**Background**

Assembly and packing shops lift parts of up to 100 kg all shift at workstations under light overhead rails. Their operators need one hand for the part and have one left for the hoist. We sell handling equipment through dealers, who hang, commission and repair it at the customer's site. We need an electric rope hoist for this work, 200 a year.

**Goals**

- Lift 100 kg through at least 1.8 m at 20 m/min or faster, with speed under fine control.
- One hand, left or right, steers the load and commands the hoist, with an emergency stop in reach.
- The load hook changes by hand without tools, but no single accidental action releases it.
- Loads over 125 kg are refused. Travel stops at both ends even if the normal control fails, and lowering stops when the rope goes slack. The load holds when power fails.
- A dealer's fitter can change the rope and the control cable with the hoist on its rail.

**Constraints**

- 230 V single phase, ready to plug in; drive rated at no more than 750 W.
- Mechanism group ISO M7, 80 % duty, indoors at 0 to 40 °C, IP20.
- Full load may be pulled 12° off vertical in any direction.
- Hoist head within 660 x 370 x 280 mm, without rope and control cable; whole hoist under 32 kg.
- Hangs from two trolley eyes, 35 mm wide, on 16 mm pins 180 mm apart. The hook takes a 16 mm master link to EN 1677-4.
- We have machining, sheet metal, welding and assembly in house, and regular suppliers of castings, forgings, mouldings, springs, printed parts, electronics, heat treatment and coatings.

The designer's answer:

**What hangs on the rope**

The payload is 100 kg, and a control at the load with its hook adds about 3 kg, so I design for 103 kg, or 1,010 N. I choose 24 m/min and 2,000 mm of stroke, which leaves room over the brief.

A 5 mm rope breaking at 16 kN gives a factor of 15.8, where M7 asks about 7. A single fall has nothing to react a plain rope's untwisting, so the rope is a rotation-resistant 19 x 7. The drum's pitch diameter is 120 mm, 24 rope diameters against the 22.4 I take as the minimum for M7. The stroke is then 2,000 / 377 = 5.3 turns, and about four turns stay on the drum at the lowest point.

Drum torque is 1,010 x 0.06 = 61 N m. A 750 W servo motor with 2.4 N m, through 40:1 at 90 %, gives 86 N m continuously. At 64 rpm on the drum the motor runs at 2,560 of its 3,000 rpm, and lifting takes 1,010 x 0.40 = 404 W. The motor's 4.5 N m brake is worth 180 N m at the drum, three times the load.

**Getting the drive into 660 mm**

Motor, reducer and drum in a row are the plain layout. The reducer's body stands 76 mm beyond its mounting plate, so a row makes the head 674 mm long, or pushes the motor into the space of the mains inlet's leads. I put the reducer inside the drum instead, and the head is 598 mm long.

The drum must not hang on the reducer's shaft. It runs on a thin 80 x 100 x 10 bearing round the reducer's housing and on a 6205 in the outer plate, so rope pull bypasses the gears. Keying the drum's hub straight to the reducer's shaft would make that shaft's bearings fight these two. So a keyed flange turns the hub through six 8 mm pins in polyurethane bushes. At 61 N m each pin carries 61 / (6 x 0.035) = 290 N, or 3.3 MPa on its bush.

Two 6061 plates, 15.88 and 19.05 mm thick, carry all this. The thicker one holds the 15 mm bearing and a 4 mm shoulder. They are milled, because their bores set the drum's alignment, and turned spacers with spigots hold them 138 mm apart. A bent steel channel with welded lugs lies in notches in both plates and takes the trolley pins. It sits 14.5 mm from the rope towards the drum, between the load's line and the drive's weight.

**A rope that wanders and leans**

Over the stroke the rope moves 29 mm along the drum. With a fixed outlet in the middle, only 77 mm below the drum's tangent point, it would meet the grooves at up to 11° and climb out. So the outlet travels. An acetal guide slides on two rods, driven by a bronze follower in the drum's own groove, one turn ahead of the rope.

At 12° the full load pulls 1,010 x tan 12° = 215 N aside. The rope bears on a trumpet of O1 steel, hardened to 60 HRC, with a flare of 25 mm radius. Across the drum, the guide's shoe passes the pull to a slot in the floor plate, on 48 x 5 mm, at 0.9 MPa. Along the drum, the follower takes it.

A pulley in the guide bends the loaded rope by only about 4°. It is just nine rope diameters, which I accept for so small a bend. Its axle hangs in two arms pinned to one rod. When the rope slackens, a spring swings it 4.3 mm and trips a switch. I estimate that the slack rope's stiffness resists with 17 N and the rope under an empty hook with 28 N, so the spring gives 22 N between them. That window is narrow, so the spring's anchor is adjustable.

**One hand on the load**

A pendant beside the load needs a second hand. I put the control in the rope's line, with a handle loop that steers the load and a rocker for each thumb. Mitre gears link both rockers to one shaft, whose magnet moves under two Hall sensors. Two sprung plungers centre it against a fixed cage, so a broken spring cannot push the shaft off centre and start the hoist.

Plastic shells carrying 100 kg would creep, so a 6.35 mm S355 strip runs through the grip from rope socket to swivel. Its weakest section is (24 - 8.2) x 6.35 = 100 mm², at 10 MPa.

Below it, four balls lock the hook's pin. Lifting a sleeve frees them, and the sleeve lifts only while a sunk button is pressed. The smallest section in this path is the pin's spigot at its 5 mm cross hole: 30 mm², or 34 MPa in 42CrMo4.

**Stopping**

The motor's encoder keeps the stroke. A geared cam switch on the drum's shaft stops one direction 15 mm beyond each end, and at 35 mm opens both stop channels without help from drive or controller. The brake should hold 20 mm later, 25 mm before the rope's buffer meets the head. The stop button opens the same two channels through the coiled cable, so a broken cable also stops the hoist.

Lowering returns about 404 x 0.9 = 364 W. At 80 % duty, half of it downward, that averages 146 W into a 200 W resistor. It sits behind the cover's slots, with the fitter's key switch below it and out of its rising air.

**Making 200 a year**

Covers, hood and bulkhead are laser-cut and bent 5052; the covers' and the hood's cut edges are broken 0.3 mm. Round steel pieces are turned. The hook is drop forged, so it has 7° of draft. The grip's curved hollow shells are moulded in glass-filled nylon with 2.5 mm walls, 1° of draft and coved corners. The sensor lever and the plungers' cage are small and lightly loaded, so they are printed in nylon. Motor, reducer, bearings, drive, relay, limit switch, rope socket and stop button are bought.

**Assembly and service**

The gear motor goes on its plate first, then the drum with its rope, the flange, the hub and its pins, while their heads can still be reached. Guide and spacers follow, and the bearing plate closes the frame. Slack switch, limit switch, beam and the wired bulkhead come next, then covers and hood. The grip is built round its strip and joined last by the wedge socket. The covers come off as two halves, and the coiled cable has a plug at each end. Clips take its pull, at the grip through a steel bracket on the strip.

**Check against the brief**

- Load, stroke and speed: met, with 100 kg, 2,000 mm and 24 m/min; fine control to be tested. Supply and drive power: met, 750 W from a fused C14 inlet, with a standard cord set packed with each hoist.
- One-handed use by either hand, stop in reach: met in layout; thumb forces to be tested. The stop's function is missed: pressed in a full-speed descent, it closes the brake, which can overload the reducer, and needs the change described below.
- Hook change: met, with two deliberate actions. Master link: 17 mm clear for 16 as drawn; whether the tolerances of forging, latch and link leave any of that 1 mm has to be worked out before the die is cut.
- Refusing 125 kg: to be tested. It relies on motor current, which gear friction blurs.
- End stops: provided at the top, distances to be tested. Missed at the bottom if the normal control fails, since the last cam then has the brake stop a full-speed descent, which can overload the reducer.
- Slack rope: provided; trip force to be tested.
- Holding without power: missed, since the brake can overload the reducer when it stops a full-speed descent.
- M7: met for rope factor and drum diameter; life of gears, follower and rope, which the small pulley and, in a slanting pull, the outlet's flare of only 11 rope diameters may shorten, to be tested.
- 80 % duty: met for motor torque and mean resistor power, but missed for the resistor's heat. Its case may reach some 220 °C at full duty, so temperatures at 40 °C are to be tested. That can burn a fitter's hand and scorch leads, so before release it needs a larger heat sink and a guard. To keep the case under 100 °C, its rise at 146 W must fall from 180 to 60 K, or from 1.2 to 0.4 K/W. A sink that does this between rail and cover, with enough air through its guard, has to be worked out.
- 12° pull: met for clearance, with 0.8 mm left at the outlet after the guide's play; wear to be tested.
- Head size: met as drawn, 598 x 334 x 252 mm over vent, clips and lugs. Mass: 29 kg by reckoning as drawn, only 3 kg under the limit, to be weighed. Both are to be worked out again with the reducer, heat sink and guard that release calls for.
- Trolley eyes: met, with 39 mm between lugs.
- IP20: cover slots are 4.5 mm, grille holes 5 and the rope slot 11.5; probe test to come.
- Rope and cable change on the rail: to be tried by a fitter.

Two weak spots remain. The brake sits on the motor, so reducer and key are a single path to the load. And stopping a full-speed descent within 20 mm, 8 of them gone while the brake closes, means 6.7 m/s². That puts 103 x 16.5 x 0.06 = 102 N m on a reducer rated at 110. A brake that grips harder than this stop needs would ask more of it, so the torque in an emergency stop is to be tested. This brake does grip harder, with up to 180 N m at the drum before gear friction and the drive's own braking add to it, and broken gears would drop the load. With the drive at its limit of 2.6 N m, all three together can reach (4.5 + 2.6) x 40 / 0.9 = 316 N m, so the needs to stop the load in an emergency, to hold it and to stop it at the lower end if the normal control fails are missed. Before release, either a reducer has to be found that still fits inside the drum and is rated for such stops, or a weaker brake and a lower limit on the drive's braking have to be worked out that still stop and hold 125 kg. None of these changes is in the model yet: it still has the reducer rated at 110 N m with the brake and drive unchanged, and it lacks the resistor's larger heat sink and guard.

design.py (build123d, millimetres) builds the pieces and their assembly, and ends with product, the parts list, where each made piece names the folder of its shop programs. Its other words: bodies: what moves as one, the first standing still; joins: how the copies of a body hold; joints: a tree, each at 0 in the pose drawn; after: joints that move first; holds_by: the pair that keeps a setting, or hand, or load; stops: copies that meet at the end of a range; couples: gears, screws, belts and cables; followers: pushed along until they touch; springs: their two ends; cables: drawn only; order: each copy with the way it comes from, and how far; show: about six seconds of the product at work; stands: false if it is held, hung or bolted down; mounted: what a wall, door or bench holds; comes_out: pulls right out; pushed: stays until it is moved on; in_place: wound, tied or threaded where it sits; carries: the load of its use; yearly: how many are made in a year; spec: the ratings, loads, sizes and flows of such a product; drives: what moves each axis; tools: tool points with their payload; unit: two parts of one bought reducer or screw. Part 1 of 5:

FILE: design.py
"""Electric wire rope hoist, 100 kg, with an in-line rocker grip and a quick-change hook."""

import functools
import math

from build123d import *


# The head is measured from where the rope leaves its underside: x towards the end cap, z up.
HEAD_Z = 811.2  # its underside over the hook's lowest point
LIFT_UP, LIFT_DOWN = 80, 1920  # 2,000 of stroke, kept by the motor's encoder; at the top the buffer is 80 under the head

# Stock sheet and plate
THIN, SKIN, PANEL, STRAP, HEAVY, STRIP, SLAB = 0.91, 1.52, 2.28, 3.04, 4.76, 6.35, 9.53
BEND_R = 1.25  # inside radius, in thicknesses
CLEAR = {2: 2.4, 3: 3.4, 4: 4.5, 5: 5.5, 6: 6.6, 8: 9}  # ISO 273 clearance holes
PITCH = {2: 0.4, 3: 0.5, 4: 0.7, 5: 0.8, 6: 1, 8: 1.25, 12: 1.75}  # ISO 261 coarse threads
CLINCH = {3: (4.2, 6.3, 1.5), 4: (5.4, 7.9, 2), 5: (6.4, 8.7, 2)}  # clinch nuts: hole, body, height
CLIPS = {16: (15.2, 1, 3.7, 2.2), 25: (23.9, 1.2, 4.4, 3)}  # DIN 471: groove, thickness, lug, width
CLIP_SLOT = 1.3  # width of a circlip's groove
E_CLIP = (8, 16, 1)  # DIN 6799: groove, outside, thickness
LEAD = 0.5  # lead-in chamfer
EDGE_BREAK = 0.3  # on the cut edges of sheets that are too large to tumble
COVE, ROOT = 1.25, 0.6  # inside corners of mouldings: between walls, and at the foot of ribs and bosses
DRAFT, RIB_DRAFT = (math.tan(math.radians(a)) for a in (1, 0.6))  # of moulded walls; of ribs and bosses

UP = (Align.CENTER, Align.CENTER, Align.MIN)
DOWN = (Align.CENTER, Align.CENTER, Align.MAX)
CUT = Mode.SUBTRACT
X, Y, Z = Vector(1, 0, 0), Vector(0, 1, 0), Vector(0, 0, 1)


def on(point, axis, across=None):
    """The place at point whose z runs along axis."""
    return Plane(point, x_dir=across, z_dir=axis).location


def along_x(x, y=0, z=0):
    """The place of a plate or shaft of the head: its x and y are the head's y and z."""
    return on((x, y, z), X, Y)


def polar(r, degrees):
    return r * math.cos(math.radians(degrees)), r * math.sin(math.radians(degrees))


def block(xs, ys, zs, mode=Mode.ADD):
    """A box between two values on each axis."""
    with Locations(Pos(sum(xs) / 2, sum(ys) / 2, sum(zs) / 2)):
        Box(abs(xs[1] - xs[0]), abs(ys[1] - ys[0]), abs(zs[1] - zs[0]), mode=mode)


def rod(d, start, end, *places, mode=Mode.ADD):
    """A round from start to end along the z of each place."""
    with Locations(*(places or [(0, 0)])):
        with Locations((0, 0, (start + end) / 2)):
            Cylinder(d / 2, abs(end - start), mode=mode)


def bore(d, start, end, *places):
    rod(d, start, end, *places, mode=CUT)


def peg(d, start, end, *places, mode=Mode.ADD):
    """A moulded boss or hole, d across at start, that widens towards end."""
    long = abs(end - start)
    with Locations(*(places or [(0, 0)])):
        with Locations(on((0, 0, start), Z * (end - start))):
            Cone(d / 2, d / 2 + RIB_DRAFT * long, long, align=UP, mode=mode)


def rib(xs, ys, start, end, mode=Mode.ADD, draft=RIB_DRAFT):
    """A moulded block, of these sizes at start, that widens towards end."""
    grown = [(start, 0), (end, 2 * draft * abs(end - start))]
    add(Solid.make_loft([Wire.make_rect(abs(xs[1] - xs[0]) + grow, abs(ys[1] - ys[0]) + grow, Plane((sum(xs) / 2, sum(ys) / 2, z))) for z, grow in grown], True), mode=mode)


def drilled(d, depth, *places, drill=None):
    """A blind hole down the z of each place, d across to depth; with a smaller drill, that one runs on to its own depth."""
    small, deep = drill or (d, depth)
    bore(d, 0, -depth, *places)
    if drill:
        bore(small, -depth, -deep, *places)
    with Locations(*(places or [(0, 0)])):
        with Locations(Pos(0, 0, -deep) * Rot(180, 0, 0)):
            Cone(small / 2, 0, 0.3 * small, align=UP, mode=CUT)


def tap_drill(m):
    return round(m - PITCH[m] + 0.01, 1)


def tapped(m, depth, *places):
    """A blind thread, drilled three pitches deeper."""
    drilled(m, depth, *places, drill=(tap_drill(m), depth + 3 * PITCH[m]))


def rims(part, z, d=None):
    """The round edges of a part at height z; with d, only those of that diameter."""
    return [e for e in part.edges().filter_by(GeomType.CIRCLE) if abs(e.arc_center.Z - z) < 1e-3 and abs(e.normal().Z) > 0.99 and (d is None or abs(2 * e.radius - d) < 1e-3)]


def creases(part):
    """The edges at which two faces of a part meet at an angle."""
    sides = {}
    for face in part.faces():
        for edge in face.edges():
            sides.setdefault(edge, []).append(face)
    return ShapeList(edge for edge, faces in sides.items() if len(faces) == 2 and faces[0].normal_at(edge @ 0.5).get_angle(faces[1].normal_at(edge @ 0.5)) > 30)


def deburred(sheet, t):
    """A sheet piece with its outline and cut-outs broken on both faces."""
    with BuildPart() as piece:
        add(sheet)
        chamfer([edge for edge in creases(piece) if not edge.is_closed and edge.length > 4 * t], EDGE_BREAK)
    return piece.part


def inset(points, by, closed=True):
    """An outline moved to its left: by one distance, or by one for each side."""
    points = [Vector(*p) for p in points]
    ends = list(zip(points, points[1:] + points[:1] * closed))
    by = by if isinstance(by, (list, tuple)) else [by] * len(ends)
    sides = [(a + Z.cross(b - a).normalized() * d, b - a) for (a, b), d in zip(ends, by)]
    pairs = zip(sides[-1:] + sides, sides) if closed else zip(sides, sides[1:])
    corners = [p + u * ((q - p).cross(v).Z / u.cross(v).Z) for (p, u), (q, v) in pairs]
    if not closed:
        corners = [sides[0][0], *corners, sides[-1][0] + sides[-1][1]]
    return [(p.X, p.Y) for p in corners]


def outline(points, radii=0):
    """A flat face through corners, rounded by one radius or by one for each."""
    with BuildSketch() as flat:
        Polygon(*points, align=None)
        for point, r in zip(points, radii if isinstance(radii, (list, tuple)) else [radii] * len(points)):
            if r:
                fillet(flat.vertices().sort_by_distance((*point, 0))[0], r)
    return flat.sketch


def folded(points, t):
    """The section of a bent sheet whose outside runs through points, turning left."""
    bends = len(points) - 2
    return outline([*points, *inset(points, t, False)[::-1]], [0, *[BEND_R * t + t] * bends, 0, 0, *[BEND_R * t] * bends, 0])


def turned(points):
    """A round piece from its half section, given as radius and height."""
    with BuildPart() as piece:
        revolve(Plane.XZ * outline(points), Axis.Z)
    return piece.part


# ---------------------------------------------------------------- units as sold
SWITCH_HX = -8.6  # lever's hinge along x
SWITCH_HY = 7.6  # lever's hinge above the mounting holes
SWITCH_REACH = 16  # lever's length from its hinge
SWITCH_LIFT = 12.5  # lever's slope at rest
SWITCH_WIDE = 3.6  # lever width
SWITCH_L = 19.8  # case length
SWITCH_H = 10.2  # case height
SWITCH_T = 6.4  # case thickness
SWITCH_BELOW = 2.9  # mounting holes above the case's foot
SWITCH_PITCH = 9.5  # between the mounting holes
SWITCH_HOLE = 2.35  # mounting hole
SWITCH_PX = -2.5  # plunger from the middle, along x
SWITCH_PD = 2  # plunger diameter
SWITCH_TX = [-8, 0.8, 8]  # terminals along x
SWITCH_TERM_W = 3.2  # terminal width
SWITCH_TERM_L = 6.4  # terminal length
SWITCH_TERM_T = 0.5  # terminal thickness
SWITCH_EYE = 1.6  # hole in the terminal


def make_switch_case():
    top = SWITCH_H - SWITCH_BELOW
    with BuildPart() as case:
        with Locations((0, top - SWITCH_H / 2, SWITCH_T / 2)):
            Box(SWITCH_L, SWITCH_H, SWITCH_T)
        chamfer(case.edges().filter_by(Axis.Z), 0.4)
        with Locations((-SWITCH_PITCH / 2, 0, SWITCH_T / 2), (SWITCH_PITCH / 2, 0, SWITCH_T / 2)):
            Cylinder(SWITCH_HOLE / 2, SWITCH_T, mode=Mode.SUBTRACT)
        with Locations((SWITCH_PX, top - 1.4, SWITCH_T / 2)):
            Box(SWITCH_PD + 0.9, 2.8, SWITCH_PD + 0.1, mode=Mode.SUBTRACT)  # the plunger's guide
        with Locations((SWITCH_HX, SWITCH_HY, SWITCH_T / 2)):
            Cylinder(0.65, SWITCH_WIDE + 0.2, mode=Mode.SUBTRACT)  # groove for the lever's hinge
        with BuildSketch(Plane.XY.offset(SWITCH_T - 1.2)):
            with Locations((0, top - SWITCH_H / 2)):
                Rectangle(SWITCH_L, SWITCH_H)
                Rectangle(SWITCH_L - 0.4, SWITCH_H - 0.4, mode=Mode.SUBTRACT)
        extrude(amount=0.15, mode=Mode.SUBTRACT)  # joint of case and cover
    return case.part


def make_switch_lever():
    under = (SWITCH_PX - SWITCH_HX) * math.tan(math.radians(SWITCH_LIFT)) + SWITCH_HY  # the lever's height over the plunger
    foot = SWITCH_H - SWITCH_BELOW - 1
    with BuildPart() as lever:
        with Locations(Location((SWITCH_HX, SWITCH_HY, SWITCH_T / 2), (0, 0, SWITCH_LIFT))):
            Cylinder(0.6, SWITCH_WIDE)  # rolled end, the hinge
            with Locations((SWITCH_REACH / 2, 0, 0)):
                Box(SWITCH_REACH, 0.3, SWITCH_WIDE)
        with Locations(Location((SWITCH_PX, (under - 0.1 + foot) / 2, SWITCH_T / 2), (90, 0, 0))):
            Cylinder(SWITCH_PD / 2, under - 0.1 - foot)  # the plunger, which follows the lever
    return lever.part


def make_switch_terminals():
    with BuildPart() as tabs:
        with Locations(*[(x, -SWITCH_BELOW - SWITCH_TERM_L / 2, SWITCH_T / 2) for x in SWITCH_TX]):
            Box(SWITCH_TERM_T, SWITCH_TERM_L, SWITCH_TERM_W)
        with Locations(*[Location((x, -SWITCH_BELOW - SWITCH_TERM_L + 2.2, SWITCH_T / 2), (0, 90, 0)) for x in SWITCH_TX]):
            Cylinder(SWITCH_EYE / 2, 2, mode=Mode.SUBTRACT)
    return tabs.part


SUPPLY_L = 99  # length
SUPPLY_W = 82  # width
SUPPLY_H = 30  # height
SUPPLY_HOLES = [[-37.0, -31.0], [-37.0, 31.0], [37.0, -31.0], [37.0, 31.0]]  # threaded holes in the base, x and y
SUPPLY_THREAD = 3  # their thread
SUPPLY_SCREW_IN = 2  # how deep a screw may enter the base
SUPPLY_ENDS = 5  # screw terminals
SUPPLY_PITCH = 9.5  # terminals, centre to centre
SUPPLY_STEP = 17  # length of the terminals' end
SUPPLY_VENTS = [8, 8]  # ventilation holes along and across
SUPPLY_VENT_X = -8.5  # middle of the ventilation holes


def make_supply():
    edge = SUPPLY_L / 2 - SUPPLY_STEP  # the cover ends here, the terminals begin
    side = -SUPPLY_W / 2 + 3 + SUPPLY_ENDS * SUPPLY_PITCH / 2  # middle of the terminals
    low = Align.CENTER, Align.CENTER, Align.MIN
    with BuildPart() as supply:
        with Locations((-SUPPLY_STEP / 2, 0, 0)):
            Box(SUPPLY_L - SUPPLY_STEP, SUPPLY_W, SUPPLY_H, align=low)
        Box(SUPPLY_L, SUPPLY_W, 1.5, align=low)
        with Locations((edge + SUPPLY_STEP / 2 - 1, side, 0)):
            Box(SUPPLY_STEP - 2, SUPPLY_ENDS * SUPPLY_PITCH + 1.5, SUPPLY_H - 13, align=low)
        with Locations(*[(edge + SUPPLY_STEP / 2 - 1, side + (k - SUPPLY_ENDS / 2) * SUPPLY_PITCH, 0) for k in range(SUPPLY_ENDS + 1)]):
            Box(SUPPLY_STEP - 2, 1.5, SUPPLY_H - 5, align=low)
        with Locations(*[(edge + SUPPLY_STEP / 2, side + (k + 0.5 - SUPPLY_ENDS / 2) * SUPPLY_PITCH, SUPPLY_H - 13) for k in range(SUPPLY_ENDS)]):
            Cylinder(SUPPLY_PITCH * 0.35, 2.5, align=low)  # terminal screws
        with Locations(*[(edge + SUPPLY_STEP / 2, side + (k + 0.5 - SUPPLY_ENDS / 2) * SUPPLY_PITCH, SUPPLY_H - 10.5) for k in range(SUPPLY_ENDS)]):
            Box(SUPPLY_PITCH * 0.6, 1, 1.6, mode=Mode.SUBTRACT)
        with Locations(Location((edge, SUPPLY_W / 2 - 5, SUPPLY_H / 2), (0, 90, 0))):
            Cylinder(2.5, 4, align=low)  # trims the output voltage
        with Locations((SUPPLY_VENT_X, 0, SUPPLY_H)):
            with GridLocations(8, 8, *SUPPLY_VENTS):
                Cylinder(2.5, 2, mode=Mode.SUBTRACT)
        with Locations(*[(x, y, 0) for x, y in SUPPLY_HOLES]):
            Cylinder(SUPPLY_THREAD / 2, SUPPLY_SCREW_IN, align=low, mode=Mode.SUBTRACT)
    return supply.part


FAN_S = 80  # side of the square frame
FAN_T = 25  # depth of the frame
FAN_P = 71.5  # pitch of the four screw holes
FAN_HOLE = 4.3  # screw hole
FAN_FL = 4  # thickness of each of the two flanges
FAN_BORE = 76.4  # air duct's inner diameter
FAN_HUB = 35  # rotor hub's diameter
FAN_BLADES = 7  # blades
FAN_ARMS = 4  # struts that hold the motor
FAN_ARM = 3  # depth of the struts
FAN_WIRE = 1.4  # lead's outer diameter


def make_fan_frame():
    with BuildPart() as frame:
        with BuildSketch(Plane.XY, Plane.XY.offset(FAN_T - FAN_FL)):
            RectangleRounded(FAN_S, FAN_S, (FAN_S - FAN_P) * 0.42)
        extrude(amount=FAN_FL)
        with Locations((0, 0, FAN_T / 2)):
            Cylinder(FAN_S / 2 - 0.2, FAN_T)
            Cylinder(FAN_BORE / 2, FAN_T, mode=Mode.SUBTRACT)
        with Locations((0, 0, FAN_ARM / 2)):
            Cylinder(FAN_HUB / 2, FAN_ARM)  # motor's base, with the circuit board inside
        reach = (FAN_BORE + 1 - FAN_HUB) / 2 + 1
        for k in range(FAN_ARMS):
            with Locations(Location((0, 0, 0), (0, 0, 360 / FAN_ARMS * k - 90)) * Location((FAN_HUB / 2 - 1 + reach / 2, 0, FAN_ARM / 2))):
                Box(reach, 2 * FAN_WIRE + 1.4, FAN_ARM)
        with Locations(*[(x, y, FAN_T / 2) for x in (-FAN_P / 2, FAN_P / 2) for y in (-FAN_P / 2, FAN_P / 2)]):
            Cylinder(FAN_HOLE / 2, FAN_T, mode=Mode.SUBTRACT)
        with Locations((0, -FAN_HUB / 2 + 1 - FAN_S / 2, FAN_WIRE / 2)):
            Box(2 * FAN_WIRE + 0.1, FAN_S, FAN_WIRE + 0.1, mode=Mode.SUBTRACT)  # the leads' channel, out through the flange
    return frame.part


def make_fan_rotor():
    low, high = FAN_ARM + 0.4, FAN_T - 0.5
    tall, tip = high - low - 0.8, FAN_BORE / 2 - 0.012 * FAN_S - 0.1
    with BuildPart() as blade:
        for r, lean in ((FAN_HUB / 2 - 0.6, 48), (tip + 2, 28)):
            c, s = math.cos(math.radians(lean)), math.sin(math.radians(lean))
            half = tall / s / 2 * 0.94
            with BuildSketch(Plane((r, 0, (low + high) / 2), (0, c, s), (1, 0, 0))):
                with BuildLine():
                    ThreePointArc((-half, 0), (0, half * 0.14 + 0.5 + FAN_S / 150), (half, 0))
                    ThreePointArc((half, 0), (0, half * 0.14), (-half, 0))
                make_face()
        loft()
        with Locations((0, 0, (low + high) / 2)):
            Cylinder(tip, high - low, mode=Mode.INTERSECT)
    with BuildPart() as rotor:
        with Locations((0, 0, (low + high) / 2)):
            Cylinder(FAN_HUB / 2, high - low)
        fillet(rotor.edges().group_by(Axis.Z)[-1], FAN_HUB * 0.04)
        for k in range(FAN_BLADES):
            add(blade.part.rotate(Axis.Z, 360 / FAN_BLADES * k))
    return rotor.part


INLET_W = 50  # overall width
INLET_H = 51.5  # overall height
INLET_CORE = 31  # width of the flange without its screw lugs
INLET_T = 3  # flange thickness
INLET_CUT_W = 27.5  # cut-out width
INLET_CUT_H = 47.5  # cut-out height
INLET_CUT_R = 2  # largest corner radius of the cut-out
INLET_SCREWS = [-20, 20]  # screws from the middle, along x
INLET_SCREW = 3.4  # screw hole, countersunk for M3
INLET_INLET_Y = -13.5  # middle of the inlet from the middle of the cut-out
INLET_FUSE_Y = [0.3]  # middle of the fuse drawer
INLET_SWITCH_Y = 14  # middle of the switch
INLET_TILT = 9  # the rocker's tilt to either side
INLET_BEHIND = 24  # depth of the body behind the panel's outside
INLET_TAB = 4.8  # tab width, 0.8 thick
INLET_TAB_L = 8  # tab length


def make_inlet():
    floor = INLET_T - 16.5  # the pins stand on it
    with BuildPart() as inlet:
        with BuildSketch():
            RectangleRounded(INLET_CORE, INLET_H, 2)
            for x in INLET_SCREWS:
                with Locations((x, 0)):
                    Circle(INLET_W / 2 - abs(x))
            make_hull()
        extrude(amount=INLET_T)
        with BuildSketch():
            RectangleRounded(INLET_CUT_W - 0.4, INLET_CUT_H - 0.4, INLET_CUT_R + 0.3)
        extrude(amount=-INLET_BEHIND)
        with BuildSketch(Plane.XY.offset(INLET_T)):
            with Locations((0, INLET_INLET_Y)):
                Polygon((-12.3, -8.3), (12.3, -8.3), (12.3, 3.3), (7.3, 8.3), (-7.3, 8.3), (-12.3, 3.3), align=None)
        extrude(amount=-16.5, mode=Mode.SUBTRACT)
        with Locations((-7, INLET_INLET_Y - 2, floor - 0.5), (7, INLET_INLET_Y - 2, floor - 0.5), (0, INLET_INLET_Y + 2, floor - 0.5)):
            Box(2, 4, 15.5, align=(Align.CENTER, Align.CENTER, Align.MIN))
        with Locations((-7, INLET_INLET_Y - 2, -INLET_BEHIND), (7, INLET_INLET_Y - 2, -INLET_BEHIND), (0, INLET_INLET_Y + 2, -INLET_BEHIND), *[(x, INLET_SWITCH_Y + y, -INLET_BEHIND) for x in (-4, 4) for y in (-3.5, 3.5)]):
            Box(0.8, INLET_TAB, 2 * INLET_TAB_L)
        with Locations((0, INLET_SWITCH_Y, INLET_T)):
            Box(19.2, 13, 18, mode=Mode.SUBTRACT)  # the rocker's well
        for x in INLET_SCREWS:
            with Locations((x, 0, INLET_T)):
                CounterSinkHole(INLET_SCREW / 2, 3.2)
        for y in INLET_FUSE_Y:
            with BuildSketch(Plane.XY.offset(INLET_T)):
                with Locations((0, y)):
                    Rectangle(24, 8)
                    Rectangle(23, 7, mode=Mode.SUBTRACT)
                with Locations((0, y - 3)):
                    Rectangle(7, 2)  # notch to pull the drawer out
            extrude(amount=-1.5, mode=Mode.SUBTRACT)
    return inlet.part


def make_inlet_rocker():
    with BuildPart() as rocker:
        with BuildSketch(Plane.XZ):
            Polygon((-8.8, 3.2), (0, 1.8), (8.8, 3.2), (8.2, -3), (-8.2, -3), align=None)
        extrude(amount=6.3, both=True)
    return rocker.part.moved(Location((0, INLET_SWITCH_Y, INLET_T - 1), (0, -INLET_TILT, 0)))


RING_D = 80  # bore
RING_OD = 100  # outer diameter
RING_B = 10  # width
RING_PITCH = 90.0  # balls' circle
RING_BALL = 5.0  # ball diameter, about
RING_N = 33  # balls, about
RING_LIP = 93.0  # outer ring's inner diameter at the top
RING_SEAL_T, RING_SEAL_SUNK, RING_SEAL_BORE = 0.8, 0.6, 87.4  # a seal in each face keeps the grease in, as on a 61816-2RS; its lip is left off


def thin_ring(bore, outer, lip):  # a ring with the balls' groove; lip is the diameter next to the balls at the top
    with BuildPart() as ring:
        with BuildSketch(Plane.XZ):
            with Locations(((bore + outer) / 4, RING_B / 2)):
                Rectangle((outer - bore) / 2, RING_B)
            chamfer(vertices(), RING_B * 0.04)
            with Locations((RING_PITCH / 2, RING_B / 2)):
                Circle(RING_BALL * 0.52, mode=Mode.SUBTRACT)
                Rectangle(lip - RING_PITCH, RING_B / 2, align=(Align.CENTER, Align.MIN), mode=Mode.SUBTRACT)
        revolve(axis=Axis.Z)
    return ring.part


def make_drum_bearing_outer():
    """With its two seals."""
    with BuildPart() as ring:
        add(thin_ring(RING_PITCH + RING_BALL * 0.6, RING_OD, RING_LIP))
        with BuildSketch(*[Plane.XY.offset(z) for z in (RING_SEAL_SUNK, RING_B - RING_SEAL_SUNK - RING_SEAL_T)]):
            Circle((RING_LIP + RING_OD) / 4)
            Circle(RING_SEAL_BORE / 2, mode=Mode.SUBTRACT)
        extrude(amount=RING_SEAL_T)
    return ring.part


def make_drum_bearing_inner():
    return thin_ring(RING_D, RING_PITCH - RING_BALL * 0.6, RING_PITCH + RING_BALL * 0.6)


def make_drum_bearing_balls():
    with BuildPart() as balls:
        with BuildSketch(Plane.XZ):  # the cage, open towards the bottom
            with Locations((RING_PITCH / 2, RING_B / 2 + RING_BALL * 0.2)):
                Rectangle(RING_BALL * 0.35, RING_BALL * 0.8)
        revolve(axis=Axis.Z)
        with Locations((0, 0, RING_B / 2)):
            with PolarLocations(RING_PITCH / 2, RING_N):
                Sphere(RING_BALL / 2)
    return balls.part


THRUST_BORE = 15  # bore of the shaft washer
THRUST_OD = 28  # outside diameter of the housing washer
THRUST_H = 9  # height
THRUST_HB = 16  # bore of the housing washer, clear of the shaft
THRUST_R = 0.3  # smallest corner radius of the washers
THRUST_BALL = 4.762  # ball diameter
THRUST_N = 12  # balls
THRUST_TRACK, THRUST_CAGE = (THRUST_BORE + THRUST_OD) / 4, (5.5, 1.7)  # radius of their path; width and thickness of their cage


def thrust_washer(bore, outside):
    with BuildPart() as washer:
        rod(outside, 0, (THRUST_H - 0.55 * THRUST_BALL) / 2)
        rod(bore, 0, THRUST_H, mode=CUT)
        fillet(rims(washer, 0), THRUST_R)
    return washer.part


def make_thrust_housing_washer():
    with BuildPart() as washer:
        add(thrust_washer(THRUST_HB, THRUST_OD))
        with Locations((0, 0, THRUST_H / 2 + 0.02 * THRUST_BALL - 0.02)):
            Torus(THRUST_TRACK, 0.52 * THRUST_BALL, mode=CUT)  # the groove that the balls run in
    return washer.part


def make_thrust_shaft_washer():
    """With the balls and their cage."""
    with BuildPart() as race:
        add(Location((0, 0, THRUST_H), (180, 0, 0)) * thrust_washer(THRUST_BORE, THRUST_OD - 0.2))
        with Locations((0, 0, THRUST_H / 2)):
            add(ring(2 * THRUST_TRACK + THRUST_CAGE[0], 2 * THRUST_TRACK - THRUST_CAGE[0], -THRUST_CAGE[1] / 2, THRUST_CAGE[1] / 2))
            with PolarLocations(THRUST_TRACK, THRUST_N):
                Sphere(THRUST_BALL / 2)
    return race.part


PCLIP_D = 8  # diameter of the cable or bundle that it holds
PCLIP_W = 10  # width of the band
PCLIP_T = 1.2  # thickness of the band
PCLIP_BEND = 1  # inner radius of the upper leg's bend
PCLIP_HOLE = 4.4  # screw hole
PCLIP_HX = 12.0  # from the cable's axis to the screw
PCLIP_END = 17.0  # from the cable's axis to the legs' end


def make_cable_clip():
    r, b = PCLIP_D / 2 + PCLIP_T / 2, PCLIP_BEND + PCLIP_T / 2  # to the middle of the band: the loop, the upper leg's bend
    zl, zu = r + PCLIP_T / 2, 1.5 * PCLIP_T + 0.2
    fall = math.asin((zl - zu - b) / (r + b))
    xb = (r + b) * math.cos(fall)
    deg = math.degrees(fall)
    with BuildPart() as band:
        with BuildLine(Plane.XZ) as path:
            Line((PCLIP_END, PCLIP_T / 2), (0, PCLIP_T / 2))
            CenterArc((0, zl), r, -90, -270 - deg)
            CenterArc((xb, zu + b), b, 180 - deg, 90 + deg)
            Line((xb, zu), (PCLIP_END, zu))
        with BuildSketch(Plane(origin=(PCLIP_END, 0, PCLIP_T / 2), x_dir=(0, 1, 0), z_dir=(-1, 0, 0))):
            Rectangle(PCLIP_W, PCLIP_T)
        sweep(path=path.line)
        with Locations((PCLIP_HX, 0)):
            Cylinder(PCLIP_HOLE / 2, 10, mode=Mode.SUBTRACT)
        fillet(band.edges().filter_by(Axis.Z).group_by(Axis.X)[-1], 0.4 * PCLIP_W)  # the legs' rounded ends
    return band.part


TAG_HOLE = 4.3  # hole in the palm
TAG_B = 8  # palm width
TAG_T = 1.6  # palm thickness
TAG_L = 18  # length overall
TAG_TUBE = 4.2  # tube diameter
TAG_INNER = 2.6  # tube bore
TAG_BARREL = 7  # tube length for the crimp


def make_earth_tag():
    end = TAG_L - TAG_B / 2
    with BuildPart() as lug:
        with BuildSketch():
            Circle(TAG_B / 2)
            with Locations((TAG_B / 4, 0)):
                Rectangle(TAG_B / 2 + 0.2, TAG_B)
            Circle(TAG_HOLE / 2, mode=Mode.SUBTRACT)
        extrude(amount=TAG_T)
        with BuildSketch(Plane.YZ.offset(TAG_B / 2)):  # the flat palm opens into the tube
            with Locations((0, TAG_T / 2)):
                RectangleRounded(TAG_B, TAG_T, 0.2 * TAG_T)
        with BuildSketch(Plane.YZ.offset(end - TAG_BARREL)):
            with Locations((0, TAG_TUBE / 2)):
                RectangleRounded(TAG_TUBE, TAG_TUBE, TAG_TUBE / 2 - 0.02)  # as good as round
        loft()
        with BuildSketch(Plane.YZ.offset(end - TAG_BARREL)):
            with Locations((0, TAG_TUBE / 2)):
                Circle(TAG_TUBE / 2)
        extrude(amount=TAG_BARREL)
        with BuildSketch(Plane.YZ.offset(end)):
            with Locations((0, TAG_TUBE / 2)):
                Circle(TAG_INNER / 2)
        extrude(amount=-TAG_BARREL, mode=Mode.SUBTRACT)
        with Locations((end - TAG_BARREL + 1.3, 0, TAG_TUBE)):
            Cylinder(0.8, TAG_TUBE, mode=Mode.SUBTRACT)  # to see that the wire is home
    return lug.part


STOP_D = 16  # threaded body in the hole
STOP_COLLAR = 20  # collar diameter
STOP_COLLAR_H = 5  # collar height
STOP_HEAD = 30  # mushroom head diameter
STOP_RISE = 25  # head's top above the panel
STOP_TRAVEL = 4  # travel to the latch
STOP_PANEL = 2  # panel thickness that it is drawn for
STOP_MAX_PANEL = 3.5  # thickest panel
STOP_NUT = 20  # fixing ring diameter
STOP_NUT_H = 4  # fixing ring height
STOP_DEEP = 28  # depth behind the panel's front, without solder tabs
STOP_BLOCK_W = 8.8  # width of one contact block
STOP_BLOCK_L = 17.8  # length of the contact blocks
STOP_BLOCKS = 2  # contact blocks side by side
STOP_TERM_W = 2.8  # solder tab's width
STOP_TERM_T = 0.5  # solder tab's thickness
STOP_TERM_L = 6  # solder tab's length


def make_stop_body():
    with BuildPart() as body:
        Cylinder(STOP_COLLAR / 2, STOP_COLLAR_H, align=(Align.CENTER, Align.CENTER, Align.MIN))
        fillet(body.edges().group_by(Axis.Z)[-1], 1.2)
        Cylinder(STOP_D / 2, STOP_MAX_PANEL + STOP_NUT_H + 2, rotation=(180, 0, 0), align=(Align.CENTER, Align.CENTER, Align.MIN))
        with Locations((0, 0, STOP_COLLAR_H)):
            Cylinder(0.41 * STOP_D + 0.15, 2 * STOP_TRAVEL + 2, mode=Mode.SUBTRACT)  # the head's stem slides here
    return body.part


def make_stop_nut():
    with BuildPart() as nut:
        with Locations((0, 0, -STOP_PANEL - STOP_NUT_H / 2)):
            Cylinder(STOP_NUT / 2, STOP_NUT_H)
            with PolarLocations(STOP_NUT / 2, 12):
                Cylinder(0.05 * STOP_NUT, STOP_NUT_H, mode=Mode.SUBTRACT)
            Cylinder(STOP_D / 2, STOP_NUT_H, mode=Mode.SUBTRACT)
    return nut.part


def make_stop_contacts():
    top = -STOP_MAX_PANEL - STOP_NUT_H - 2
    with BuildPart() as contacts:
        with Locations((0, 0, top - 3)):
            Box(STOP_COLLAR, STOP_COLLAR, 6)  # coupling on the body's end
        fillet(contacts.edges().filter_by(Axis.Z), 2)
        with Locations((0, 0, (top - 6 - STOP_DEEP) / 2)):
            with GridLocations(STOP_BLOCK_W, 0, STOP_BLOCKS, 1):
                Box(STOP_BLOCK_W - 0.3, STOP_BLOCK_L, STOP_DEEP + top - 6)
        with Locations((0, 0, -STOP_DEEP - STOP_TERM_L / 2)):
            with GridLocations(STOP_BLOCK_W, STOP_BLOCK_L - 1.6 * STOP_TERM_W, STOP_BLOCKS, 2):
                Box(STOP_TERM_W, STOP_TERM_T, STOP_TERM_L)
    return contacts.part


KEYED_D, KEYED_HOLE, KEYED_NOTCH = 22, 22.3, (3.2, 12.95)  # IEC 60947-5-1: barrel, panel hole, its notch's width and reach
KEYED_BEZEL, KEYED_FACE, KEYED_TALL, KEYED_TURN = (30, 9), 19, 42, 45  # diameter and height; the turning part; the key's tip over the panel
KEYED_BARREL, KEYED_NUT = 16, (28.6, 5)
KEYED_CARRIER, KEYED_BLOCK, KEYED_PITCH, KEYED_DEEP = (30, 34, 8), (9.8, 40), 20, 45  # two contact blocks on a carrier


def make_override_head():
    bezel, rim = KEYED_BEZEL
    with BuildPart() as head:
        rod(bezel, 0, rim)
        chamfer(rims(head, rim), 1.5)
        rod(KEYED_D, -KEYED_BARREL, 0)
        block((-1.5, 1.5), (0, KEYED_NOTCH[1] - 0.25), (-1.6, 0))  # its lug
        bore(KEYED_FACE + 0.3, 2, rim)
        block((-KEYED_D, KEYED_D), (-2, 2), (-KEYED_BARREL, 3 - KEYED_BARREL), CUT)  # keys the contacts' carrier
    return head.part


def make_override_lock():
    """With its key."""
    rim = KEYED_BEZEL[1]
    with BuildPart() as lock:
        rod(KEYED_FACE, 2, rim + 1.5)
        block((-1, 1), (-4, 4), (rim, KEYED_TALL - 15))
        with BuildSketch(along_x(0, 0, KEYED_TALL - 10)):
            RectangleRounded(24, 20, 7)
        extrude(amount=1, both=True)
    return lock.part


def make_override_nut():
    outside, high = KEYED_NUT
    with BuildPart() as nut:
        rod(outside, -high, 0)
        bore(KEYED_D, -high, 0)
        bore(2.4, -high, 0, *[polar(outside / 2 + 0.3, 30 * k) for k in range(12)])
    return nut.part


def make_override_contacts():
    top = KEYED_CARRIER[2] / 2 - KEYED_BARREL
    with BuildPart() as contacts:
        with Locations((0, 0, top)):
            Box(*KEYED_CARRIER, align=DOWN)
        bore(KEYED_D + 0.1, -KEYED_BARREL, top)
        block((-KEYED_D / 2 - 1, KEYED_D / 2 + 1), (-1.95, 1.95), (-KEYED_BARREL, 2.9 - KEYED_BARREL))
        with Locations(*[(way * KEYED_PITCH / 2, 0, -KEYED_DEEP) for way in (-1, 1)]):
            Box(*KEYED_BLOCK, KEYED_DEEP + top - KEYED_CARRIER[2], align=UP)
    return contacts.part


LIMIT_FLANGE, LIMIT_BODY, LIMIT_LID = (100, 64, 4), (70, 64, 66), 20  # the cams' setting screws lie under the lid
LIMIT_HOLES = [(a * 43, b * 24) for a in (-1, 1) for b in (-1, 1)]
LIMIT_SHAFT, LIMIT_PIN, LIMIT_PIN_OUT = (8, 10), (3, 16), 5.5  # diameter, and how far it stands out; its cross pin, and where
LIMIT_GLAND, LIMIT_GLANDS = (17, 15), [(-10, 35), (10, 35)]  # diameter and length; where, on the side


def make_limit_case():
    """A geared cam switch: z = 0 is its flange's face."""
    wide, high, deep = LIMIT_BODY
    with BuildPart() as case:
        Box(*LIMIT_FLANGE, align=UP)
        Box(*LIMIT_BODY, align=UP)
        fillet(case.edges().filter_by(Axis.Z).group_by(SortBy.LENGTH)[0], 4)
        fillet(case.edges().group_by(Axis.Z)[-1], 2)
        with BuildSketch(Plane.XY.offset(deep - LIMIT_LID)):
            Rectangle(wide, high)
            Rectangle(wide - 1, high - 1, mode=CUT)
        extrude(amount=0.5, mode=CUT)
        rod(LIMIT_GLAND[0], 0, -LIMIT_GLAND[1], *[along_x(-wide / 2, *p) for p in LIMIT_GLANDS])
        bore(LIMIT_SHAFT[0] + 0.1, 0, deep / 2)
        bore(CLEAR[4], 0, LIMIT_FLANGE[2], *LIMIT_HOLES)
    return case.part


def make_limit_shaft():
    d, out = LIMIT_SHAFT
    with BuildPart() as shaft:
        rod(d, -out, LIMIT_BODY[2] / 2 - 0.1)
        chamfer(rims(shaft, -out), LEAD)
        bore(LIMIT_PIN[0], -d, d, along_x(0, 0, -LIMIT_PIN_OUT))
    return shaft.part


# ---------------------------------------------------------------- covers of the head
COVER_X = (-132, 224)
COVER_H, FAR_Y, SEAM_Y, SEAM_GAP = 200, 132, -13, 0.4
SECTION = [(-158, 0), (FAR_Y, 0), (FAR_Y, COVER_H), (-170, COVER_H), (-185, 126), (-185, 73)]  # y, z
BOTTOM, FAR, TOP, UPPER, MIDDLE, LOWER = range(6)  # its sides
NOTCH_Y, NOTCH_Z, NOTCH_R = (-15, 44), 156, 7  # channel for the suspension beam
SLOT_X, SLOT_L, SLOT_W, SLOT_PITCH = (-8, 108), 92, 4.5, 9.7
SLOT_RISE = 63  # far slots, over and under the middle of their wall
ROOF_SLOT = (55, -85)  # x, y
NICK, NICK_GAP = (5, 1.6), 26
ROPE_SLOT_X, ROPE_SLOT_Y = (-18, 105), 12
SEAM_X, SEAM_PITCH, SEAM_STRIP = 196, 20, (24, 40)
ROOF_SCREW_Y = (-32, 72)
OUTLET_X, OUTLET_Y = (-16, 70), (-13, 92)
OUTLET_ENDS, OUTLET_SLOT = (-3, 33), 11.5  # centres of the slot's ends, and its width: it clears a rope that leans 15 degrees, and keeps a finger out
FLOOR_SLOT = 10  # runs on behind the cover's slot, too narrow for a finger
OUTLET_BOLTS = [(x, y) for x in (-4, 58) for y in (25, 80)]

COIL_R, COIL_CABLE, COIL_PITCH = 51.5, 8.5, 24.1  # left-handed
COIL_START, COIL_TOP = 290, -5.5  # its first turn begins at this angle and height
COIL_FREE = 440  # it springs from this angle on, where its clip holds it
COIL_ENTRY, TRIM = (188, 13), (1, 2.5, 0.8)  # slot for its lead, open to the seam: from this angle, this wide; its grommet's web, lip and wall
PCLIP_SPACER = 8

CAP_X, CAP_WALL = 276, 2.5
CAP_TAPER = (11, 2, 9, 8.5, 10, 9)  # of each side, over the cap's depth
CAP_RIM = (17, 23, 17, 20, 20, 20)  # from the face's edge to the window
CAP_EDGE, WINDOW_R = 2, 6
CAP_CORNER = 2  # inside, between its sides
TONGUE_Y, TONGUE_Z = (-41, 66), 137
CAP_LIP, CAP_LIP_IN = 2.9, (1.8, 3.3)  # locates the covers' ends
CAP_SCREW_X, CAP_RIBS = 233, (9, 1.6)  # a rib each side of a screw bears on the end plate
CAP_SCREWS = [(UPPER, 0), (LOWER, 0), (BOTTOM, -52), (BOTTOM, 111), (FAR, -SLOT_RISE), (FAR, SLOT_RISE)]  # side, and how far from its middle
GRILLE_X, GRILLE_IN = 252, 12
GRILLE_HOLE, GRILLE_PITCH, GRILLE_FIRST, GRILLE_COUNT = 5, 10, (-134, 31), (24, 14)
GRILLE_BLANKS = [((-5, 90), (60, 105)), ((-48, 70), (128, 200))]  # name field; behind the tongue
GRILLE_SCREWS = [(y, z) for y in (-120, 92) for z in (19.5, 182)]
PILOT = {2.9: 2.3, 3.5: 2.8}  # for tapping screws in plastics

BOX_X, BOX_Y, BOX_Z = (-322, COVER_X[0]), (-188, FAR_Y), (-8, 214)
HOOD_SCREW_X, HOOD_SCREW_Y, HOOD_PLAY = -147, (-135, 86), 0.4
VENT_AT, VENT, VENT_CUT, VENT_T, VENT_DEEP = (-210, 69), 116, 92, 4, 16  # x, z; standard filter fan and its cut-out
VENT_SLOT, VENT_PITCH = (5.6, 33), (8.4, 38.5)
VENT_FIELD, VENT_SEAM, VENT_DIMPLE, VENT_DIMPLES = 80, 0.6, 6, [(39, -27), (39, 27)]  # the seam round its slots, and the dimples of its latches
INLET_AT, CORD_CLIP_AT = (-280, 80), (-215, 165)  # x, z in the far wall; the clip takes the supply cord's pull as the hoist travels


def facet(side, x, along=0, depth=0):
    """A place on a side of the housing, its z outward: at x, so far along from the side's middle, so deep."""
    a, b = Vector(0, *SECTION[side]), Vector(0, *SECTION[(side + 1) % 6])
    way = (b - a).normalized()
    out = way.cross(X)
    return on((a + b) / 2 + X * x + way * along - out * depth, out, X)


def vent_slots(*places):
    with BuildSketch(*places) as slots:
        with GridLocations(0, SLOT_PITCH, 1, 4):
            SlotOverall(SLOT_L, SLOT_W)
    return slots.sketch


def roof_screws(y):
    return [(x + t / 2, y, COVER_H) for x, t in ((GEAR_X, GEAR_T), (BEARING_X, BEARING_T))]


def coil_entry(grow=0):
    with BuildSketch() as slot:
        SlotArc(Edge.make_circle(COIL_R, start_angle=COIL_ENTRY[0], end_angle=COIL_START), COIL_ENTRY[1] + 2 * grow)
    return slot.sketch


def make_edge_grommet():
    """A U section that pinches the cover's edge, round the slot for the coil's lead."""
    web, lip, wall = TRIM
    with BuildPart() as grommet:
        extrude(Pos(0, 0, -wall) * coil_entry(lip), SKIN + 2 * wall, dir=Z)
        extrude(Pos(0, 0, 0.1) * (coil_entry(lip) - coil_entry()), SKIN - 0.2, dir=Z, mode=CUT)
        extrude(coil_entry(-web), 2 * SKIN, both=True, mode=CUT)
        split(bisect_by=Plane.XZ.offset(SEAM_GAP - SEAM_Y))
    return grommet.part


def near_cover_as_cut():
    path = [(NOTCH_Y[0], COVER_H), *SECTION[3:], SECTION[0], (SEAM_Y - SEAM_GAP / 2, 0)]
    with BuildPart() as cover:
        extrude(along_x(COVER_X[0]) * folded(path, SKIN), COVER_X[1] - COVER_X[0], dir=X)
        extrude(vent_slots(*[facet(side, x) for side in (UPPER, LOWER) for x in SLOT_X], Pos(*ROOF_SLOT, COVER_H)), 2 * SKIN, both=True, mode=CUT)
        with Locations(*[facet(side, COVER_X[1], way * NICK_GAP / 2) for side in (UPPER, LOWER) for way in (-1, 1)]):
            Box(2 * NICK[0], NICK[1], 4 * SKIN, mode=CUT)
        extrude(coil_entry(), SKIN, dir=Z, mode=CUT)
        bore(4, 0, SKIN, *earth_studs("Near cover"))
        bore(CLEAR[5], 0, SKIN, (SEAM_X, SEAM_Y - SEAM_PITCH / 2))
        bore(CLEAR[5], 0, -SKIN, *roof_screws(ROOF_SCREW_Y[0]))
    return cover.part


def make_near_cover():
    return deburred(near_cover_as_cut(), SKIN)


def far_cover_as_cut():
    path = [(SEAM_Y + SEAM_GAP / 2, 0), *SECTION[1:3], (NOTCH_Y[1], COVER_H)]
    with BuildPart() as cover:
        extrude(along_x(COVER_X[0]) * folded(path, SKIN), COVER_X[1] - COVER_X[0], dir=X)
        extrude(vent_slots(*[facet(FAR, x, way * SLOT_RISE) for way in (-1, 1) for x in SLOT_X]), 2 * SKIN, both=True, mode=CUT)
        with BuildSketch():
            with Locations((sum(ROPE_SLOT_X) / 2, SEAM_Y)):
                RectangleRounded(ROPE_SLOT_X[1] - ROPE_SLOT_X[0], 2 * (ROPE_SLOT_Y - SEAM_Y), 5)
        extrude(amount=SKIN, mode=CUT)
        bore(CLEAR[5], 0, SKIN, (SEAM_X, SEAM_Y + SEAM_PITCH / 2), (0, COIL_R + PCLIP_HX))
        bore(CLEAR[6], 0, SKIN, *OUTLET_BOLTS)
        bore(4, 0, SKIN, *earth_studs("Far cover"))
        bore(CLEAR[5], 0, -SKIN, *roof_screws(ROOF_SCREW_Y[1]))
    return cover.part


def make_far_cover():
    return deburred(far_cover_as_cut(), SKIN)


def make_seam_strip():
    with BuildPart() as strip:
        with BuildSketch():
            RectangleRounded(*SEAM_STRIP, 3)
        extrude(amount=STRIP)
        bore(5, 0, STRIP, (0, -SEAM_PITCH / 2), (0, SEAM_PITCH / 2))
    return strip.part


def make_outlet_plate():
    """Covers the guide's shoe, and passes the buffer's knock on to the floor plate."""
    with BuildPart() as plate:
        with BuildSketch():
            with Locations((sum(OUTLET_X) / 2, sum(OUTLET_Y) / 2)):
                RectangleRounded(OUTLET_X[1] - OUTLET_X[0], OUTLET_Y[1] - OUTLET_Y[0], 5)
            SlotCenterPoint((sum(OUTLET_ENDS) / 2, 0), (OUTLET_ENDS[1], 0), OUTLET_SLOT, mode=CUT)
        extrude(amount=STRAP)
        bore(CLEAR[6], 0, STRAP, *OUTLET_BOLTS)
        bore(CLEAR[4], 0, STRAP, (0, COIL_R + PCLIP_HX))
    return plate.part


def cap_depths(x, wall=0):
    """How far each side of the cap lies under the covers' faces at x."""
    return [(x - COVER_X[1]) / (CAP_X - COVER_X[1]) * taper + wall for taper in CAP_TAPER]


def cap_section(x, wall=0):
    return along_x(x) * outline(inset(SECTION, cap_depths(x, wall)), CAP_CORNER if wall else 0)


def cap_screws():
    """Square to the cap's sloping sides, z outward."""
    return [facet(side, CAP_SCREW_X, along, cap_depths(CAP_SCREW_X)[side]) * Rot(0, math.degrees(math.atan2(CAP_TAPER[side], CAP_X - COVER_X[1])), 0) for side, along in CAP_SCREWS]


def cap_window(grow=0):
    corners = inset(SECTION, [taper + rim for taper, rim in zip(CAP_TAPER, CAP_RIM)])
    top = corners[TOP][1]
    tongue = [(TONGUE_Y[1], top), (TONGUE_Y[1], TONGUE_Z), (TONGUE_Y[0], TONGUE_Z), (TONGUE_Y[0], top)]
    outer, inner = WINDOW_R + grow, WINDOW_R - grow
    return outline(inset([*corners[:3], *tongue, *corners[3:]], -grow), [outer] * 4 + [inner] * 2 + [outer] * 4)


def cap_notch(grow=0):
    left, right, floor = NOTCH_Y[0] - grow, NOTCH_Y[1] + grow, NOTCH_Z - grow
    return outline([(left, floor), (right, floor), (right, 2 * COVER_H), (left, 2 * COVER_H)], [NOTCH_R + grow] * 2 + [0, 0])


def drafted(shape, grow, start, end):
    """An opening of the cap between two x, that widens towards its face."""
    return Solid.make_loft([along_x(x) * shape(grow + DRAFT * (x - start)).wire() for x in (start, end)], True)


def cap_room(wall):
    """What lies so deep inside the cap, up to the walls of its window and its notch."""
    back = COVER_X[1]
    with BuildPart() as room:
        loft([cap_section(back, wall * CAP_LIP_IN[1] / CAP_WALL), cap_section(CAP_X - wall, wall)])
        add(drafted(cap_window, wall, GRILLE_X + CAP_WALL - wall, CAP_X), mode=CUT)
        add(drafted(cap_notch, wall, BEAM_X[1] + 1, CAP_X), mode=CUT)
    return room.part


def end_cap_moulding():
    back, floor = COVER_X[1], CAP_X - CAP_WALL
    bosses = [along_x(0, *p) for p in GRILLE_SCREWS]
    with BuildPart() as room:
        add(cap_room(CAP_WALL))
        fillet([edge for edge in creases(room) if edge.bounding_box().max.X > floor - 0.1], COVE)
        peg(6, GRILLE_X, CAP_X, *bosses, mode=CUT)
        fillet([edge for edge in creases(room) if edge.is_closed and edge.center().X > floor - 0.1], ROOT)
        for side, along in CAP_SCREWS:
            for way in (-1, 1):
                with BuildPart(mode=Mode.PRIVATE) as pad:
                    rib((-CAP_RIBS[1] / 2, CAP_RIBS[1] / 2), (0, 2 * CAP_LIP_IN[1]), 0, END_X + SLAB + 3 - back)
                add(facet(side, back, along + way * CAP_RIBS[0] / 2, END_IN[side] - 0.15) * on((0, 0, 0), X, Y) * pad.part, mode=CUT)
    with BuildPart() as cap:
        loft([cap_section(back), cap_section(CAP_X)])
        add(drafted(cap_window, 0, GRILLE_X - 1, CAP_X + 1), mode=CUT)
        add(drafted(cap_notch, 0, back, CAP_X + 1), mode=CUT)
        fillet(cap.faces().sort_by(Axis.X)[-1].edges(), CAP_EDGE)
        add(room.part, mode=CUT)
        extrude(along_x(back) * (outline(inset(SECTION, CAP_LIP_IN[0]), 3) - outline(inset(SECTION, CAP_LIP_IN[1]), CAP_CORNER)), CAP_LIP, dir=-X)
        block((back - CAP_LIP, back), NOTCH_Y, (BEAM_Z, COVER_H), CUT)
        peg(PILOT[2.9] - 0.4, floor, GRILLE_X, *bosses, mode=CUT)
    return cap.part


def make_end_cap():
    with BuildPart() as cap:
        add(end_cap_moulding())
        bore(CLEAR[5], 1, -5, *cap_screws())
    return cap.part


def notched(points, margin, floor):
    """The housing's outline with the beam's channel cut into its top."""
    top, left, right = points[TOP][1], NOTCH_Y[0] - margin, NOTCH_Y[1] + margin
    return [*points[:3], (right, top), (right, floor), (left, floor), (left, top), *points[3:]]


GRILLE_OUTLINE = notched(inset(SECTION, GRILLE_IN), 4, NOTCH_Z - 4)
GRILLE_HOLES = [
    (y, z)
    for y in range(GRILLE_FIRST[0], GRILLE_FIRST[0] + GRILLE_COUNT[0] * GRILLE_PITCH, GRILLE_PITCH)
    for z in range(GRILLE_FIRST[1], GRILLE_FIRST[1] + GRILLE_COUNT[1] * GRILLE_PITCH, GRILLE_PITCH)
    if not any(ys[0] < y < ys[1] and zs[0] < z < zs[1] for ys, zs in GRILLE_BLANKS)
]

def make_grille():
    """Its holes are broken on the outer face; the other face and the rim lie inside the cap."""
    with BuildPart() as hole:
        with Locations((0, 0, SKIN)):
            Box(GRILLE_HOLE + 2 * EDGE_BREAK, GRILLE_HOLE + 2 * EDGE_BREAK, 2 * EDGE_BREAK)
        chamfer(hole.edges().group_by(Axis.Z)[0], EDGE_BREAK)
        Box(GRILLE_HOLE, GRILLE_HOLE, SKIN, align=UP)
    with BuildPart() as grille:
        extrude(outline(GRILLE_OUTLINE), SKIN, dir=Z)
        with Locations(*GRILLE_HOLES):
            add(hole.part, mode=CUT)
        bore(CLEAR[3], 0, SKIN, *GRILLE_SCREWS)
    return grille.part


def tray(x, ys, zs, depth, t):
    """A sheet across the head at x with its four edges folded up; a negative depth folds them towards -x."""
    way, corner = math.copysign(1, depth), BEND_R * t + t
    with BuildPart() as sheet:
        for span, other, axis, across in ((ys, zs, Y, Z), (zs, ys, Z, Y)):
            plane = Plane(X * x + across * (other[0] + corner), x_dir=axis, z_dir=axis.cross(X * way))
            extrude(plane * folded([(span[0], abs(depth)), (span[0], 0), (span[1], 0), (span[1], abs(depth))], t), other[1] - other[0] - 2 * corner, dir=across)
    return sheet.part


def hood_screws(depth=0):
    """Places on the hood's four walls, z outward."""
    z = sum(BOX_Z) / 2
    sides = [on((HOOD_SCREW_X, y - way * depth, z), Y * way) for y, way in zip(BOX_Y, (-1, 1))]
    return sides + [on((HOOD_SCREW_X, y, z - way * depth), Z * way) for z, way in zip(BOX_Z, (-1, 1)) for y in HOOD_SCREW_Y]


def hood_as_cut():
    (end, mouth), (near, far), (floor, top) = BOX_X, BOX_Y, BOX_Z
    corner, edge = BEND_R * SKIN + SKIN, SKIN + 0.1
    walls = (end + corner + 2, mouth)
    with BuildPart() as hood:
        extrude(Pos(0, 0, floor + corner) * folded([(mouth, far), (end, far), (end, near), (mouth, near)], SKIN), top - floor - corner, dir=Z)
        extrude(Plane.XZ.offset(-near - corner) * folded([(end, top), (end, floor), (mouth, floor)], SKIN), far - near - 2 * corner, dir=Y)
        for y, way in ((near, 1), (far, -1)):  # the walls close corner to corner
            block(walls, (y, y + way * SKIN), (floor + edge, top))
        block(walls, (near + edge, far - edge), (floor, floor + SKIN))
        bore(CLEAR[5], 0, -SKIN, *hood_screws())
        with Locations(VENT_PLACE):
            Box(VENT_CUT, VENT_CUT, 4 * SKIN, mode=CUT)
        with Locations(INLET_PLACE):
            Box(INLET_CUT_W, INLET_CUT_H, 4 * SKIN, mode=CUT)
        bore(CLINCH[3][0], 0, -SKIN, *[INLET_PLACE * Pos(x, 0) for x in INLET_SCREWS])
        bore(CLINCH[4][0], 0, -SKIN, CORD_CLIP_PLACE * Pos(PCLIP_HX, 0))
        bore(4, 0, SKIN, *FILTER_STUDS, *earth_studs("Hood"))
    return hood.part


def make_hood():
    return deburred(hood_as_cut(), SKIN)


def hood_roof_as_cut():
    """Welded in between the hood's walls."""
    (end, mouth), (near, far) = (BOX_X[0] + SKIN, BOX_X[1]), (BOX_Y[0] + SKIN, BOX_Y[1] - SKIN)
    with BuildPart() as roof:
        extrude(outline([(end, near), (mouth, near), (mouth, far), (end, far)], [BEND_R * SKIN, 0, 0, BEND_R * SKIN]), SKIN, dir=Z)
        bore(CLEAR[5], 0, SKIN, *[(HOOD_SCREW_X, y) for y in HOOD_SCREW_Y])
    return roof.part


def make_hood_roof():
    return deburred(hood_roof_as_cut(), SKIN)


VENT_PLACE = on((VENT_AT[0], BOX_Y[0], VENT_AT[1]), -Y, X)
INLET_PLACE = on((INLET_AT[0], FAR_Y, INLET_AT[1]), Y, -X)
CORD_CLIP_PLACE = on((CORD_CLIP_AT[0], FAR_Y, CORD_CLIP_AT[1]), Y, -X)


def make_filter_vent():
    body = VENT_CUT - 0.4
    with BuildPart() as vent:
        with BuildSketch():
            RectangleRounded(VENT, VENT, 3)
        extrude(amount=VENT_T)
        fillet(vent.edges().group_by(Axis.Z)[-1], 1.5)
        Box(body, body, VENT_DEEP, align=DOWN)
        with Locations((0, 0, 2)):
            Box(body - 6, body - 6, VENT_DEEP - 1, align=DOWN, mode=CUT)
        bore(FAN_BORE, 0, -VENT_DEEP)
        with GridLocations(*VENT_PITCH, 8, 2):
            Box(*VENT_SLOT, 2 * VENT_T, mode=CUT)
        with BuildSketch(Plane.XY.offset(VENT_T)):
            RectangleRounded(VENT_FIELD, VENT_FIELD, 2)
            RectangleRounded(VENT_FIELD - 2 * VENT_SEAM, VENT_FIELD - 2 * VENT_SEAM, 2 - VENT_SEAM, mode=CUT)
        extrude(amount=-VENT_SEAM, mode=CUT)
        bore(VENT_DIMPLE, VENT_T - 1, VENT_T, *VENT_DIMPLES)
        for way in (-1, 1):  # sprung catches behind the wall
            block((-10, 10), (way * (body / 2 - 1), way * (body / 2 + 0.7)), (-SKIN - 0.1, -SKIN - 3))
    return vent.part


def make_filter_mat():
    with BuildPart() as mat:
        Box(VENT_CUT - 6.5, VENT_CUT - 6.5, 10, align=DOWN)
    return mat.part


def make_coiled_cable():
    with BuildPart() as coil:
        with BuildLine() as path:
            Helix(COIL_PITCH, COIL_PITCH * (COIL_TURNS - (COIL_FREE - COIL_START) / 360), COIL_R, direction=(0, 0, -1), lefthand=True)
        with BuildSketch(Plane(path.line @ 0, z_dir=path.line % 0)):
            Circle(COIL_CABLE / 2)
        sweep(path=path.line, is_frenet=True)
    return coil.part


# ---------------------------------------------------------------- rope end and grip
# The grip is measured from the rope's line at the height of its parting, the handle towards -y.
GRIP_Z, GRIP_TURN = -625, -10  # under the head, and turned against it
ROPE = 5
BUFFER, BUFFER_Z = (23.8, 25), -188  # diameter, height; its foot under the head
ROPE_END_Z = BUFFER_Z + BUFFER[1] + 2
COLLAR, COLLAR_GAP, COLLAR_SCREW_X, COLLAR_SEAT, COLLAR_RECESS = (30, 20), 1, -7.5, 4, 9  # two like halves
SOCKET_PIN_Z, SOCKET_T = 212, 13  # wedge socket: its bolt and its thickness

WALL, RIB = 2.5, 1.6
BLEND = RIB / 2  # the shells' inside corners where there is less room: at ribs, notches, foot and loop
BODY_R, BODY_Z, BODY_BACK, BODY_CORNER = 45.5, (-44, 70), 48, (5, 15)  # the back's corners are bevelled, more towards the top
FOOT = (82, 3)  # ring under the body
LOOP_H, LOOP_LOW, LOOP_BACK, LOOP_FRONT, LOOP_IN, LOOP_W = 28.5, 31.5, -12, -47, 58, 99  # over and under the parting
# The loop's arms, level by level: height, how far the edge draws in, how far the nose draws back
LOOP_LEVELS = [(0, 0, 0), (8, 0.2, 1.3), (15, 0.45, 4.8), (21, 0.8, 10.5), (25.5, 1.4, 17.5), (27.7, 2.2, 22.5), (LOOP_H, 3, 26)]
LOOP_EASE = 0.1  # for each mm under the skin the edge draws in so much less, which keeps the wall even
BAR_Y = -88
BAR_ROWS = [(0, 14.5, 14.5), (16, 14.3, 14.3), (30, 14, 14.2), (42, 14.6, 16.5), (52, 14.5, 19.5), (61, 12, 19.5)]  # x, half depth, half height
STOP_Z, STOP_Y, RECESS_W, RECESS_FLARE, RECESS_Z = 46, -17, 50, 0.35, (LOOP_H + 0.9, 66.5)
